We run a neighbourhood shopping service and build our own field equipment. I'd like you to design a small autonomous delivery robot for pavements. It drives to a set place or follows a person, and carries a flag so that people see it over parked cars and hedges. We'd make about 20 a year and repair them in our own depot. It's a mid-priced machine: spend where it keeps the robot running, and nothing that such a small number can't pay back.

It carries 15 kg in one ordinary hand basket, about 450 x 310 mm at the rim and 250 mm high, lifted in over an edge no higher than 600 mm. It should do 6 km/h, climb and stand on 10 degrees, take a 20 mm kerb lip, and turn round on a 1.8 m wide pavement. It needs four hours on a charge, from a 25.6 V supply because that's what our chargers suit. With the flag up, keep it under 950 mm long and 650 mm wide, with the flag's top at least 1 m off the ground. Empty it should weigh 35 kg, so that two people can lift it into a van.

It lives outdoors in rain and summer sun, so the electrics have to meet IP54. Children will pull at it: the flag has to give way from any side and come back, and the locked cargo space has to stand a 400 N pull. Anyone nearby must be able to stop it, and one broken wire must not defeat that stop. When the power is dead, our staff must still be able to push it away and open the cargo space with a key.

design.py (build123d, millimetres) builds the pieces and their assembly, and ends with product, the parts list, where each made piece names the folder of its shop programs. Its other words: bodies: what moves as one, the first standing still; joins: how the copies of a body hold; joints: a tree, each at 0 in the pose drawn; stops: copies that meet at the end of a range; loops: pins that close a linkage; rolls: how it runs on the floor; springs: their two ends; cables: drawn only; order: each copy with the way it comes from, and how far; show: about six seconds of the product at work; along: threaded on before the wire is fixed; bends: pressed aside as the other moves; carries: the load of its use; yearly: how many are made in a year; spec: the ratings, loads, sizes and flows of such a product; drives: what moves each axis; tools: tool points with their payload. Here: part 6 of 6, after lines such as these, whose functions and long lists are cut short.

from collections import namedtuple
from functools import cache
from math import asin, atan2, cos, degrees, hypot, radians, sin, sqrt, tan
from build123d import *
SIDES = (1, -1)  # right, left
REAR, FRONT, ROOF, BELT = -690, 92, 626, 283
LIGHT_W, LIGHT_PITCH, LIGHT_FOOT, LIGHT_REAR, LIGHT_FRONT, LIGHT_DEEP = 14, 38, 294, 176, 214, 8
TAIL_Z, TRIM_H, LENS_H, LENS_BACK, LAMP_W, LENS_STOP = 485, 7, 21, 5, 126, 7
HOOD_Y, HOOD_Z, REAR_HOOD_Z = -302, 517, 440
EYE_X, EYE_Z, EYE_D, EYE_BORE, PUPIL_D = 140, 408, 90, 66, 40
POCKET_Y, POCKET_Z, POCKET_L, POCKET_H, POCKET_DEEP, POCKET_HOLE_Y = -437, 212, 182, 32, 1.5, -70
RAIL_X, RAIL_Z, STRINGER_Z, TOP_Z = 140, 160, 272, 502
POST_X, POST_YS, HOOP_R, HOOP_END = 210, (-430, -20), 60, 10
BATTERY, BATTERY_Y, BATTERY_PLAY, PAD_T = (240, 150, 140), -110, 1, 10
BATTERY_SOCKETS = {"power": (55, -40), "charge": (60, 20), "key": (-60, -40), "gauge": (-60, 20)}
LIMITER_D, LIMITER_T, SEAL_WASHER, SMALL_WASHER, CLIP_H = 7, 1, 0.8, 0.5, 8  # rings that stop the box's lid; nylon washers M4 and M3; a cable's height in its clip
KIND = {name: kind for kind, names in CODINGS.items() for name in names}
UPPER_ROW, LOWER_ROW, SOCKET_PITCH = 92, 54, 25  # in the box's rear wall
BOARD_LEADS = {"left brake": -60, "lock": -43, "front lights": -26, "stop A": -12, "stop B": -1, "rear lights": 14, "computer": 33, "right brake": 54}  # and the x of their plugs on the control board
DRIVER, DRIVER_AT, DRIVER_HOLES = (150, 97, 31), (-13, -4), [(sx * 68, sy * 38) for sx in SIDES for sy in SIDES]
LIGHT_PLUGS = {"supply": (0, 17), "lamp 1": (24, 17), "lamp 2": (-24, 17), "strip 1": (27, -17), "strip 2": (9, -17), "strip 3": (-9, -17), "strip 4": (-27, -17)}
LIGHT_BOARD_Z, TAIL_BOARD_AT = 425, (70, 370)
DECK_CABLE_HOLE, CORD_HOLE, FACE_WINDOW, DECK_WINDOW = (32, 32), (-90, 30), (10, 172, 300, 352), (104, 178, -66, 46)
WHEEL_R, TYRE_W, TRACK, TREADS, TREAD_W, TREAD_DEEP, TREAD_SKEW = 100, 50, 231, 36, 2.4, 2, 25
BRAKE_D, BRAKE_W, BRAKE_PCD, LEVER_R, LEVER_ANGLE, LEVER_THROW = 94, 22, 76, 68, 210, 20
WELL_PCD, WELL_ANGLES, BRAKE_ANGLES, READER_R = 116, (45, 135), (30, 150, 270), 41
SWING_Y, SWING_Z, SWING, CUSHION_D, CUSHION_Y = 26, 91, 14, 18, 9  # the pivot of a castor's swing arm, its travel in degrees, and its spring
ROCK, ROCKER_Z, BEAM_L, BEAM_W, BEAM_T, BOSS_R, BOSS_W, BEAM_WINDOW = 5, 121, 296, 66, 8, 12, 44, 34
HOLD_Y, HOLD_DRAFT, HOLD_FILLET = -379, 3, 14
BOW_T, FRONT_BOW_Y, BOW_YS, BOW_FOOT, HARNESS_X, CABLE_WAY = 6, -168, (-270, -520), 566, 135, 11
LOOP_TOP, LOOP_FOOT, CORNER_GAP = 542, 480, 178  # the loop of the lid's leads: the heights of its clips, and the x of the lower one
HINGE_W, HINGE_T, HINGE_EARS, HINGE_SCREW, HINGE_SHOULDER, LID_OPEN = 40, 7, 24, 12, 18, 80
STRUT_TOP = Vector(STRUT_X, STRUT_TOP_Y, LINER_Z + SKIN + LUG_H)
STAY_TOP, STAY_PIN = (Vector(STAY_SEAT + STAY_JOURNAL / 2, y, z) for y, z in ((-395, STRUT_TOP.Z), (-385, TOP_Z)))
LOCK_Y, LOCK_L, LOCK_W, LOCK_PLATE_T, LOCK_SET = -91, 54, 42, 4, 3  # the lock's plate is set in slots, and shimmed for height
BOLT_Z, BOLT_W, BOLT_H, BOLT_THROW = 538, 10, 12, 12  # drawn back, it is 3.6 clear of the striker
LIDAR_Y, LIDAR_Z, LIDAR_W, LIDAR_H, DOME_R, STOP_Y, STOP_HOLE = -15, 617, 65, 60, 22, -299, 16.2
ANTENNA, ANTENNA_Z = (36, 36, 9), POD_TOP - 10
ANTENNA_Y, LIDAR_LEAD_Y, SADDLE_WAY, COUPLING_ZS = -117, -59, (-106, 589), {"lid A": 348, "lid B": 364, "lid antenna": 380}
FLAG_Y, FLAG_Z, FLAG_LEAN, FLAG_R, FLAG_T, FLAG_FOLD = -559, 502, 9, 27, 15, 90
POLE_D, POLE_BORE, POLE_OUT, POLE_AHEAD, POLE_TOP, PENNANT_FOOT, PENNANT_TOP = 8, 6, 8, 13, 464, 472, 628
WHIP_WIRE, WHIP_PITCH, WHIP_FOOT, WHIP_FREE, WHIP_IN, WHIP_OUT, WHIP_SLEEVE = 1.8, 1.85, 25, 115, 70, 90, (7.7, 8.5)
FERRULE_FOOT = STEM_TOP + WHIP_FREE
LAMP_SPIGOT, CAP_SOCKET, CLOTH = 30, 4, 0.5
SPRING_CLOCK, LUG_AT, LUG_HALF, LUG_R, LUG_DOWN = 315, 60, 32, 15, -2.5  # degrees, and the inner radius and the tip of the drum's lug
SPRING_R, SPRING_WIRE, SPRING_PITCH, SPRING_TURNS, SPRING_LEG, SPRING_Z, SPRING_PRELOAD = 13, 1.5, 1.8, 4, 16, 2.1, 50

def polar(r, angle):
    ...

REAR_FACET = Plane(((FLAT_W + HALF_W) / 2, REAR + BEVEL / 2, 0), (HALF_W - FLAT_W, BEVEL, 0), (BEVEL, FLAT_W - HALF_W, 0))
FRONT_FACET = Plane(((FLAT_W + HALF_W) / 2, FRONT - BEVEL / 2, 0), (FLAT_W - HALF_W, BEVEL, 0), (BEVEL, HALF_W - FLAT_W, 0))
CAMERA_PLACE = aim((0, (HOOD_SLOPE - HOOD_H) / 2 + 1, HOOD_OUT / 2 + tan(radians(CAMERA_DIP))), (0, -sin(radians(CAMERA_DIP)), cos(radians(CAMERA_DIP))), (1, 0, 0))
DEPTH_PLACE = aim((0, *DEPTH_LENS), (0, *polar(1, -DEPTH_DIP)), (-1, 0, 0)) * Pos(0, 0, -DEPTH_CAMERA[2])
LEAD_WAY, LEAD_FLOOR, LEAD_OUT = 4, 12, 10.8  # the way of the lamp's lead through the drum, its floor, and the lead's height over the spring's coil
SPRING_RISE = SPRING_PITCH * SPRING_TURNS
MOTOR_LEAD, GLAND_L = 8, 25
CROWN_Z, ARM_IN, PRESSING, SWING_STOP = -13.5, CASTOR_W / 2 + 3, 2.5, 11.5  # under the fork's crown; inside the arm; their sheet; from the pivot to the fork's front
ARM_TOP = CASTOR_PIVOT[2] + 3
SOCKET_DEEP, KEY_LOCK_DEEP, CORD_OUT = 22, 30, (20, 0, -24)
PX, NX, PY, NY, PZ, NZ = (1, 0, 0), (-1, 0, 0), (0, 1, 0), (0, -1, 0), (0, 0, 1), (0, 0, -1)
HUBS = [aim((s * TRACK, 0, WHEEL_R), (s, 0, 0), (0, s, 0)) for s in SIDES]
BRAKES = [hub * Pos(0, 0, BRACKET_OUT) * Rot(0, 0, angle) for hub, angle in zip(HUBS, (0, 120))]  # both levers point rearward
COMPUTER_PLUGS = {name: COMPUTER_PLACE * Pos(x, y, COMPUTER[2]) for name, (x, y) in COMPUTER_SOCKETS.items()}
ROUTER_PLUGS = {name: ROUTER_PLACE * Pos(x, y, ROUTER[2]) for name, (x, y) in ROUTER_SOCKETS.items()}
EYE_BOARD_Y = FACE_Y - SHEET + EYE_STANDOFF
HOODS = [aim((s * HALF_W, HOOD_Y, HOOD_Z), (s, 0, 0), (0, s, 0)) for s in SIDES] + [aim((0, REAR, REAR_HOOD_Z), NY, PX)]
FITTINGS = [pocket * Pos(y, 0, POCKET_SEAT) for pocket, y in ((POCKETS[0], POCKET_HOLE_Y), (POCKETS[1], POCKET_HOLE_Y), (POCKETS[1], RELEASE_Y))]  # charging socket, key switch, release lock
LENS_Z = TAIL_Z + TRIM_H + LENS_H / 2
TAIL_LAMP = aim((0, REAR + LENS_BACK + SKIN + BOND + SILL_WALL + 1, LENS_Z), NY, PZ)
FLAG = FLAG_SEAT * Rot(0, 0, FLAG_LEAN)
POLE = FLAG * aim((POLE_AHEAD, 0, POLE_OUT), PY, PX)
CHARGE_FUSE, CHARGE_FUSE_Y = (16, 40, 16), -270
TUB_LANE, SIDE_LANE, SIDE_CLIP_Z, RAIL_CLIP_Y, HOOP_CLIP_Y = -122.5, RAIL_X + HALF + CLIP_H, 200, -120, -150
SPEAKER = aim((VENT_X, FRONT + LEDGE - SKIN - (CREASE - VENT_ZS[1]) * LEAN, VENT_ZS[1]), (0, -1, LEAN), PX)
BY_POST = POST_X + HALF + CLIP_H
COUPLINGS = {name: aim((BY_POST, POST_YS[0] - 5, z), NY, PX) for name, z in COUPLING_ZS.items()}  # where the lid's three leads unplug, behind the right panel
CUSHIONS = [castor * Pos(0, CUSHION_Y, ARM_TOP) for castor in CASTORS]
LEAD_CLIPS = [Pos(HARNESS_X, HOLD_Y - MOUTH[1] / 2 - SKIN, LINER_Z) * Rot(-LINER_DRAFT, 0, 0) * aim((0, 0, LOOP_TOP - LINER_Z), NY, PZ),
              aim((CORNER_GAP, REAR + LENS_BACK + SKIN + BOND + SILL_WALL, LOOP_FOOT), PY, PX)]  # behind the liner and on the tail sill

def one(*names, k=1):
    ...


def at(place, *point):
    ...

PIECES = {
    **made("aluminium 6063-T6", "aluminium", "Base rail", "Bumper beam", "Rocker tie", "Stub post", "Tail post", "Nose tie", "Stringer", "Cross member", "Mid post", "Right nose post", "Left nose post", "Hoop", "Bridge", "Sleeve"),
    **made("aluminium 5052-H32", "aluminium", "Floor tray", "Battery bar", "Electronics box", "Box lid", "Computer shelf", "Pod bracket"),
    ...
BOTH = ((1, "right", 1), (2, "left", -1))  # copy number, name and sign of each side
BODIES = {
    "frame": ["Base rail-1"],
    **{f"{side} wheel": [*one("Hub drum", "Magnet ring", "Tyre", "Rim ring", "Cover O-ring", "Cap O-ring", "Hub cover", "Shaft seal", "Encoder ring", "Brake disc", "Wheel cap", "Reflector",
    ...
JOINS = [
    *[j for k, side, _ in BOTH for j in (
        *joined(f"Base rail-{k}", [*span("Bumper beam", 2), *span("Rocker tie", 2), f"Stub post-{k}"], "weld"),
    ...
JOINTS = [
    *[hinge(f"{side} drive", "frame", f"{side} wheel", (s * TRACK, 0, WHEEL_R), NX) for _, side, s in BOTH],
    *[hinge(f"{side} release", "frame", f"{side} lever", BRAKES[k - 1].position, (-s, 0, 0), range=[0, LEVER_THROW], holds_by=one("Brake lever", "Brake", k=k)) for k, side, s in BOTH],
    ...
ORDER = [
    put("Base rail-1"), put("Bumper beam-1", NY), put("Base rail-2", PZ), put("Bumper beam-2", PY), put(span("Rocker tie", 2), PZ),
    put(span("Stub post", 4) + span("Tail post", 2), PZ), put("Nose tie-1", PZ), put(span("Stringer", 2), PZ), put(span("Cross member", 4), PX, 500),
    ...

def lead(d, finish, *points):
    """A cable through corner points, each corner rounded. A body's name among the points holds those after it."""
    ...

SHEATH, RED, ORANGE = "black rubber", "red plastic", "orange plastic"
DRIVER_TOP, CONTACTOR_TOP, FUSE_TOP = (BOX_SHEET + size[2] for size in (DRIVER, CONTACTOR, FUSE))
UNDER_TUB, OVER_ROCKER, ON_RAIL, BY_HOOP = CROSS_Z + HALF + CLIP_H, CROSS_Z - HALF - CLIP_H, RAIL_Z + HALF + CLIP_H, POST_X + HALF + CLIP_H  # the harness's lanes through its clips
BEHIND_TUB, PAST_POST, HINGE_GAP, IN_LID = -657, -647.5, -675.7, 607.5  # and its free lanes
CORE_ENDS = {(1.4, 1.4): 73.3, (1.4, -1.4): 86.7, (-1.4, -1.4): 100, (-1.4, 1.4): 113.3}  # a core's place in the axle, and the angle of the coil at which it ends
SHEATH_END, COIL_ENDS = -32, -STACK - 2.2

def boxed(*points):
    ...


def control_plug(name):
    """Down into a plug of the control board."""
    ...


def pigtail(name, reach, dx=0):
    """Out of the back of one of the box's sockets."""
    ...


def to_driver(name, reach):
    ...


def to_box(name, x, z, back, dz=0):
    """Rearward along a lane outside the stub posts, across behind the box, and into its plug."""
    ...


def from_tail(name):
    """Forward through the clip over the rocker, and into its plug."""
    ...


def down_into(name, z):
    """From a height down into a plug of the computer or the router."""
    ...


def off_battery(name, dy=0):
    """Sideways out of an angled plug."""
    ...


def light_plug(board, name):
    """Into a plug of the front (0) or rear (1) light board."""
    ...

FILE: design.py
def over_hinge(d, name, k, *start):
    """One of the lid's three leads: along its cable way, down behind its liner, and round the tub's corner into its plug.
    It is tied in a clip on each side of the hinge, and the loop between them turns like a crank, clear of the guard."""
    x, off, z = HARNESS_X + 3.6 * k, 3.4 * k, COUPLING_ZS[name]
    (_, y, top), (_, sill, _) = (at(clip, 0, 0, CLIP_H) for clip in LEAD_CLIPS)
    down, corner = x - 18, CORNER_GAP + off
    in_lid = lead(d, SHEATH, "lid", *start, (x, -590, IN_LID), (down, -624, IN_LID + 1), (down, -650, 591), (down, y, top + off), (HARNESS_X + 5, y, top + off))
    in_tail = lead(d, SHEATH, (185 + k, -679.5, 533 + off), (196 + 4.4 * k, -674, 528 + 2 * k), (corner, sill, LOOP_FOOT + 14), (corner, sill, z), (BY_POST, -605, z),
                   at(COUPLINGS[name], 0, 0, KIND[name].length))
    return {**in_lid, "through": in_lid["through"] + in_tail["through"]}


def off_coupling(name, y):
    return [at(COUPLINGS[name], 0, 0, -KIND[name].length), (BY_POST, y, COUPLING_ZS[name])]


def strip_lead(facet, s, k):
    return [(s * p.X, p.Y, p.Z) for p in (facet.from_local_coords((k * LIGHT_PITCH / 2, LIGHT_FOOT + 8, -deep)) for deep in (LIGHT_DEEP, 21))]


def camera_lead(k):
    return [at(HOODS[k] * CAMERA_PLACE, 0, 0, z) for z in (-30, -38)]


# Rails. Battery, 25.6 V, 40 A at most, with a fuse of its own; the key switch works its remote off input, so that when it is off its terminals are dead.
#   Its own board counts the charge through a shunt, and reports charge, current and temperature by the gauge lead on the drives' CAN bus: the computer turns for home at 25 %.
#   Then main fuse 40 A, contactor and motor driver, on 6 mm2 cores. The driver gives each motor 15 A, and 30 A at its peak, on 2.5 mm2 cores: 25 A make 15 N m.
#   It draws 35 A at most, so that peak holds up to 3 km/h. The pack is charged to 90 %, which leaves room for what the motors give back downhill; over 30 V the driver lets go and the brakes fall in.
#   Main fuse, then J1 of the control board (fuse 6.3 A). It gives 24 V to the brakes (2 x 0.8 A, pulsed down to half once they are off), the contactor's coil (0.13 A),
#   all through the stop circuit's fuse of 2.5 A, and the computer (1.6 A, fuse 3 A), 12 V 3 A to the lock (0.6 A) and the two light boards (1 A each), on fuses of 1.5 A, and 5 V to its own chips.
#   The computer feeds the router and the lidar with 12 V, and the cameras with 5 V. The charging socket goes through a 10 A fuse to the battery's own protection board.
#   In all about 105 W on the level, which is 4 hours on 85 % of 512 Wh.
# Motors with their Hall sensors, and the encoders: the motor driver, on CAN. Brakes, lock and contactor: switches on the control board, which also reads the brakes' hand releases.
# Stop button: two channels, each on a lead of its own. A carries the feed of the contactor's coil and the brakes; B holds a force-guided relay in that feed, and the driver's safe torque off.
#   Either one cuts the drives and lets the brakes fall in. The board compares them, and reads back relay and contactor; it precharges the driver before the contactor closes,
#   from the 24 V rail, through a 375 mA fuse and a transistor that is on only while the controller asks and both channels are shut.
#   The lid's leads, the two channels and the antenna's coaxial one, unplug at three couplings on the right mid post.
# Light strips, eyes, tail lamp and flag lamp: the light boards, on a CAN bus of their own. Cameras, lidar and speaker: the computer. Satellite antenna: the router. There is no fan.
CABLES = [
    # in the box
    lead(4.5, RED, *pigtail("battery", 26, 3), *boxed((83, -39, FUSE_TOP))),
    lead(4.5, SHEATH, *pigtail("battery", 17, -3), *boxed((52, -26, LOWER_ROW), (52, -26, DRIVER_TOP))),
    lead(4.5, RED, *boxed((84, -16, FUSE_TOP), (84, -16, 64), (84, 16, 64), (84, 16, CONTACTOR_TOP))),
    lead(4.5, RED, *boxed((80, 36, CONTACTOR_TOP), (80, 36, 64), (45, 36, 64), (45, 36, DRIVER_TOP))),
    lead(2.5, RED, *boxed((92, -8, FUSE_TOP), (92, -8, UPPER_ROW)), *control_plug("supply")),
    lead(2.5, SHEATH, *boxed((52, -14, DRIVER_TOP), (52, -14, 50), (72, -14, 50), (72, -14, UPPER_ROW)), *control_plug("return")),
    lead(3, SHEATH, *boxed((96, 40, CONTACTOR_TOP), (96, 40, UPPER_ROW)), *control_plug("coil")),
    lead(3, SHEATH, *boxed((-23, DRIVER_AT[1] + DRIVER[1] / 2, 10), (-23, 66, 10), (-23, 66, UPPER_ROW)), *control_plug("driver")),
    *[lead(3, SHEATH, *pigtail(name, 11), *control_plug(name)) for name in BOARD_LEADS],
    lead(3, SHEATH, *pigtail("gauge", 18), *boxed((-95, -34, LOWER_ROW + 14), (-95, -20, UPPER_ROW)), *control_plug("gauge")),
    *[cable for _, side, _ in BOTH for cable in (lead(6, ORANGE, *to_driver(f"{side} motor", 25)), lead(3, SHEATH, *to_driver(f"{side} encoder", 25)))],
    # the drives: in the axle the lead's sheath ends, and its three phases and the Hall wires go on by themselves
    *[cable for k, side, s in BOTH for cable in (
        lead(MOTOR_LEAD, ORANGE, at(HUBS[k - 1], 0, 0, SHEATH_END), (s * 92, 0, WHEEL_R), (s * 92, 0, ON_RAIL), (s * 137, -42, ON_RAIL), (s * 137, -240, ON_RAIL), (s * 160, -290, 186),
             *to_box(f"{side} motor", s * 160, 186, -490)),
        *[lead(2.6, ORANGE, *[at(HUBS[k - 1], *point) for point in ((x, y, SHEATH_END), (x, y, -7 - 1.1 * y), (x, 18, -12.5 - 1.1 * y), (*polar(30, angle), COIL_ENDS), (*polar(40, angle), COIL_ENDS))])
          for (x, y), angle in CORE_ENDS.items()],
        lead(4, SHEATH, *[at(BRAKES[k - 1], *polar(r, BRAKE_ANGLES[0]), 14) for r in (BRAKE_D / 2, 70)], (s * 176, 60, 198), (s * 176, -70, 198), (s * SIDE_LANE, -280, 198), *to_box(f"{side} brake", s * SIDE_LANE, 198, -466)),
        lead(3, SHEATH, (s * 188, 0, WHEEL_R + READER_R + 5), (s * 188, 0, 202), (s * SIDE_LANE, -280, 202), *to_box(f"{side} encoder", s * SIDE_LANE, 202, -482)))],
    # the battery
    *[lead(4.5, finish, *off_battery("power", 2.4 * n), (169, BATTERY_Y + BATTERY_SOCKETS["power"][1] + 2.4 * n, 213 + 2.6 * n), *to_box("battery", 169, 213 + 2.6 * n, -499, 2.6 * n)) for n, finish in ((1, RED), (-1, SHEATH))],
    lead(5, SHEATH, at(FITTINGS[0], 0, 0, -SOCKET_DEEP), (SIDE_LANE, POCKET_Y + POCKET_HOLE_Y, 222), (SIDE_LANE, -475, UNDER_TUB), (SIDE_LANE, CHARGE_FUSE_Y - CHARGE_FUSE[1] / 2, UNDER_TUB)),
    lead(5, SHEATH, *off_battery("charge"), (SIDE_LANE + 2, BATTERY_Y + BATTERY_SOCKETS["charge"][1], 252), (SIDE_LANE, -170, UNDER_TUB), (SIDE_LANE, CHARGE_FUSE_Y + CHARGE_FUSE[1] / 2, UNDER_TUB)),
    lead(4, SHEATH, *off_battery("key"), (-168, BATTERY_Y + BATTERY_SOCKETS["key"][1], 213), (-168, POCKET_Y + POCKET_HOLE_Y, 213), at(FITTINGS[1], 0, 0, -KEY_LOCK_DEEP)),
    lead(3, SHEATH, *off_battery("gauge"), (-163, BATTERY_Y + BATTERY_SOCKETS["gauge"][1], 219), *to_box("gauge", -163, 219, -460)),
    # the sheathed cord by which the key opens the lid when the power is gone
    lead(4, SHEATH, (0, LOCK_Y + LOCK_L, BOLT_Z), (0, CORD_HOLE[1], BOLT_Z), (*CORD_HOLE, BOLT_Z), (*CORD_HOLE, 470), (-187, 0, 440), (-187, -70, 330), (-187, -70, 218), (-187, -400, 218),
         *[at(FITTINGS[2] * Pos(CORD_OUT), x, 0, 0) for x in (18, 0)]),
    # the nose
    lead(4, SHEATH, *reversed(down_into("supply", 452)), (180, 12, 452), (180, -85, 400), (180, -85, 230), *to_box("computer", 180, 230, -473)),
    lead(4, SHEATH, light_plug(0, "supply")[1], (0, -45, LIGHT_BOARD_Z + LIGHT_PLUGS["supply"][1]), (-174, -45, 442), (-174, -88, 400), (-174, -88, 226), *to_box("front lights", -174, 226, -482)),
    lead(3, SHEATH, (LOCK_W / 2, -44, BOLT_Z), (DECK_CABLE_HOLE[0] + 2, -44, BOLT_Z), *[(DECK_CABLE_HOLE[0] + 2, DECK_CABLE_HOLE[1] - 1, z) for z in (BOLT_Z, 494)], (0, -20, 468), (-181, -36, 456),
         (-181, -96, 404), (-181, -96, 236), *to_box("lock", -181, 236, -474)),
    lead(4, SHEATH, *reversed(down_into("router", 450)), *down_into("network", 450)),
    lead(3, SHEATH, (0, LIDAR_Y - LIDAR_W / 2, 631), (0, LIDAR_LEAD_Y + 2, 631), (0, LIDAR_LEAD_Y + 2, 590), (DECK_CABLE_HOLE[0] - 2, DECK_CABLE_HOLE[1] + 2, 560), (DECK_CABLE_HOLE[0] - 2, DECK_CABLE_HOLE[1] + 2, 492),
         *down_into("lidar", 462)),
    lead(3, SHEATH, *[at(DEPTH_PLACE, 0, 0, z) for z in (0, -22)], *down_into("depth camera", 478)),
    lead(2, SHEATH, at(SPEAKER, -14, 0, 12.5), at(SPEAKER, -40, 0, 12.5), (110, 46, 215), (110, 46, 462), *down_into("speaker", 462)),
    *[lead(2, SHEATH, *camera_lead(k - 1), (s * BY_HOOP, HOOD_Y + 25, 522), (s * BY_HOOP, HOOD_Y + 75, 522), (s * BY_HOOP, HOOD_Y + 110, TOP_Z), (s * BY_HOOP, -110, TOP_Z), (s * BY_HOOP, -60, 474), (COMPUTER_PLUGS[f"{side} camera"].position.X, -60, 474),
           *down_into(f"{side} camera", 474)) for k, side, s in BOTH],
    *[lead(3, SHEATH, (s * EYE_X, EYE_BOARD_Y, EYE_Z), (s * EYE_X, 36, EYE_Z), (s * 90, 28, 442), *light_plug(0, f"lamp {k}")) for k, _, s in BOTH],
    *[lead(2, SHEATH, *strip_lead(FRONT_FACET, s, slot), (s * 168, 36 + 2 * slot, 310), (s * 160, 36 + 2 * slot, 396 + 2 * slot), (s * 70, 27 + 2 * slot, 399 + 2 * slot), *light_plug(0, f"strip {2 * k - (slot > 0)}"))
      for k, _, s in BOTH for slot in SIDES],
    # the lid and the tail
    *[cable for channel, k in (("A", -1), ("B", 0)) for cable in (
        over_hinge(3, f"lid {channel}", k, (7.5, STOP_Y + 1.8 + 3.6 * k, IN_LID), (HARNESS_X + 3.6 * k, STOP_Y + 1.8 + 3.6 * k, IN_LID)),
        lead(3, SHEATH, *off_coupling(f"lid {channel}", -386 + 4 * k), (BY_POST, -386 + 4 * k, 226 + 4 * k), (190, -420, 226 + 4 * k), *to_box(f"stop {channel}", 190, 226 + 4 * k, -482)))],
    over_hinge(2, "lid antenna", 1, (0, ANTENNA_Y, ANTENNA_Z), (0, ANTENNA_Y, 598), (8, *SADDLE_WAY), (HARNESS_X + 3.6, *SADDLE_WAY), (HARNESS_X + 3.6, -132, IN_LID)),
    lead(2, SHEATH, *off_coupling("lid antenna", -396), (POST_X - 5, -396, 400), (POST_X - 5, -396, 486), (POST_X - 5, -45, 486), (ROUTER_PLUGS["antenna"].position.X, -45, 486), *down_into("antenna", 486)),
    lead(2, SHEATH, *camera_lead(2), (-25, BEHIND_TUB, 452), (-40, BEHIND_TUB, 420), (-40, BEHIND_TUB, UNDER_TUB), (TUB_LANE, -596, UNDER_TUB), (TUB_LANE, -100, UNDER_TUB), (TUB_LANE, -100, 462),
         (COMPUTER_PLUGS["rear camera"].position.X, -50, 462), *down_into("rear camera", 462)),
    lead(4, SHEATH, *reversed(light_plug(1, "supply")), (50, BEHIND_TUB - 6, 330), (50, BEHIND_TUB, OVER_ROCKER), *from_tail("rear lights")),
    *[lead(2, SHEATH, *strip_lead(REAR_FACET, s, slot), (s * 178, PAST_POST, 306 + 2 * slot), (s * 122, PAST_POST, 306 + 2 * slot), (s * 100, BEHIND_TUB + 7 + 1.5 * slot, 320 + 2 * slot), *light_plug(1, f"strip {5 - 2 * k + (slot > 0)}"))
      for k, _, s in BOTH for slot in SIDES],
    lead(2, SHEATH, at(TAIL_LAMP, 0, 5 - LAMP_W / 2, 0.5), (66, HINGE_GAP - 1, LENS_Z), (74, HINGE_GAP, 490), (74, HINGE_GAP, 460), (60, BEHIND_TUB, 420), *light_plug(1, "lamp 1")),
    lead(2, SHEATH, "pole", *[at(POLE, 0, 0, z) for z in (POLE_TOP - LAMP_SPIGOT, FERRULE_FOOT)], "flag",
         *[at(FLAG, k * POLE_AHEAD, k * (WHIP_FOOT - 5), z) for k, z in ((1, POLE_OUT), (0.68, LEAD_OUT), (0, LEAD_OUT))], "frame", (225, FLAG_Y, FLAG_Z), (225, FLAG_Y, 430),
         (208, -628, 410), (178, PAST_POST - 1, 400), (122, PAST_POST - 1, 400), *light_plug(1, "lamp 2")),
]

SPRING_SEAT = FLAG * Pos(0, 0, SPRING_Z) * Rot(0, 0, SPRING_CLOCK)

product = {
    "name": "Pavement delivery robot",
    "yearly": 20,
    "pieces": PIECES,
    "bodies": BODIES,
    "joins": JOINS,
    "joints": JOINTS,
    "stops": [{"joint": "lid", "at": LID_OPEN, "between": ["Lid stay-1", "Stay bush-1"]},
              *[{"joint": "flag", "at": angle, "between": one("Flag drum", "Flag base")} for angle in (0, FLAG_FOLD)],
              *[{"joint": f"{side} swing", "at": angle, "between": one("Castor arm", "Castor fork", k=k)} for k, side, _ in BOTH for angle in (0, SWING)],
              *[{"joint": "rocker", "at": -s * ROCK, "between": ["Rocker beam-1", f"Rocker buffer-{k}"]} for k, _, s in BOTH]],
    "bends": [one("Whip sleeve", name) for name in ("Flag pole", "Pole ferrule")],
    "loops": [{"between": ["strut tube", "lid"], "at": list(STRUT_TOP), "axis": list(PX)},
              {"between": ["stay", "frame"], "type": "slot", "at": list(STAY_PIN), "axis": list(PX), "along": list((STAY_PIN - STAY_TOP).normalized())}],
    "springs": [{"copy": "Flag spring-1", "from": ["frame", at(SPRING_SEAT, SPRING_R, -SPRING_LEG, 0)], "to": ["flag", at(SPRING_SEAT, SPRING_R, SPRING_LEG, SPRING_RISE)]},
                *[{"copy": f"Castor spring-{k}", "from": [f"{side} fork", at(CUSHIONS[k - 1], 0, 0, CROWN_Z - ARM_TOP)], "to": [f"{side} arm", at(CUSHIONS[k - 1], 0, 0, 0)]} for k, side, _ in BOTH]],
    # 160 rpm is 6 km/h. Loaded to 55 kg on a slope of 10 degrees, a wheel needs 5.5 N m to climb, 6.9 to speed up at 0.5 m/s2, and 4.7 of its brake's 12 to stand.
    # A 20 mm kerb at that speed puts 1 kN on the cushion tyre, and 47 MPa in the axle's neck. The castors' arms give 16 of their 18 mm: a wheel takes 0.44 kN,
    # the rocker's ties 30 MPa and the rails' welds 46, where the welded tube yields at 65 or more. A kerb is taken askew and at 2 km/h or faster, so that one castor climbs at a time with 167 N of pull
    "drives": [*[{"joint": f"{side} drive", "by": one("Stator", "Magnet ring", k=k), "rated": 6, "peak": 15, "speed": 960, "brake": True} for k, side, _ in BOTH],
               {"joint": "bolt", "by": one("Lock", "Lock bolt"), "rated": 25, "peak": 30, "speed": 30}],
    "rolls": {"along": list(PY), "wheels": [[f"{side} {joint}", f"{tyre}-{k}"] for k, side, _ in BOTH for joint, tyre in (("drive", "Tyre"), ("castor", "Castor wheel"))]},
    "tools": [{"on": "Tub-1", "at": [0, HOLD_Y, BELT + 100], "payload_kg": 15}],
    "carries": [{"on": ["Tub-1"], "newtons": 150}],
    "cables": CABLES,
    "order": ORDER,
    "show": [{"light": True, "seconds": 0.3}, {"move": {"roll": 700}, "seconds": 2}, {"move": {"bolt": BOLT_THROW}, "seconds": 0.4}, {"move": {"lid": LID_OPEN}, "seconds": 1.3},
             {"move": {"lid": 0}, "seconds": 1.1}, {"move": {"bolt": 0}, "seconds": 0.4}, {"move": {"flag": 60}, "seconds": 0.6}, {"move": {"flag": 0}, "seconds": 0.4}],
    "spec": {"grams": 35000, "volts": 25.6, "watts": 105, "ip": 54, "run_hours": 4},
}
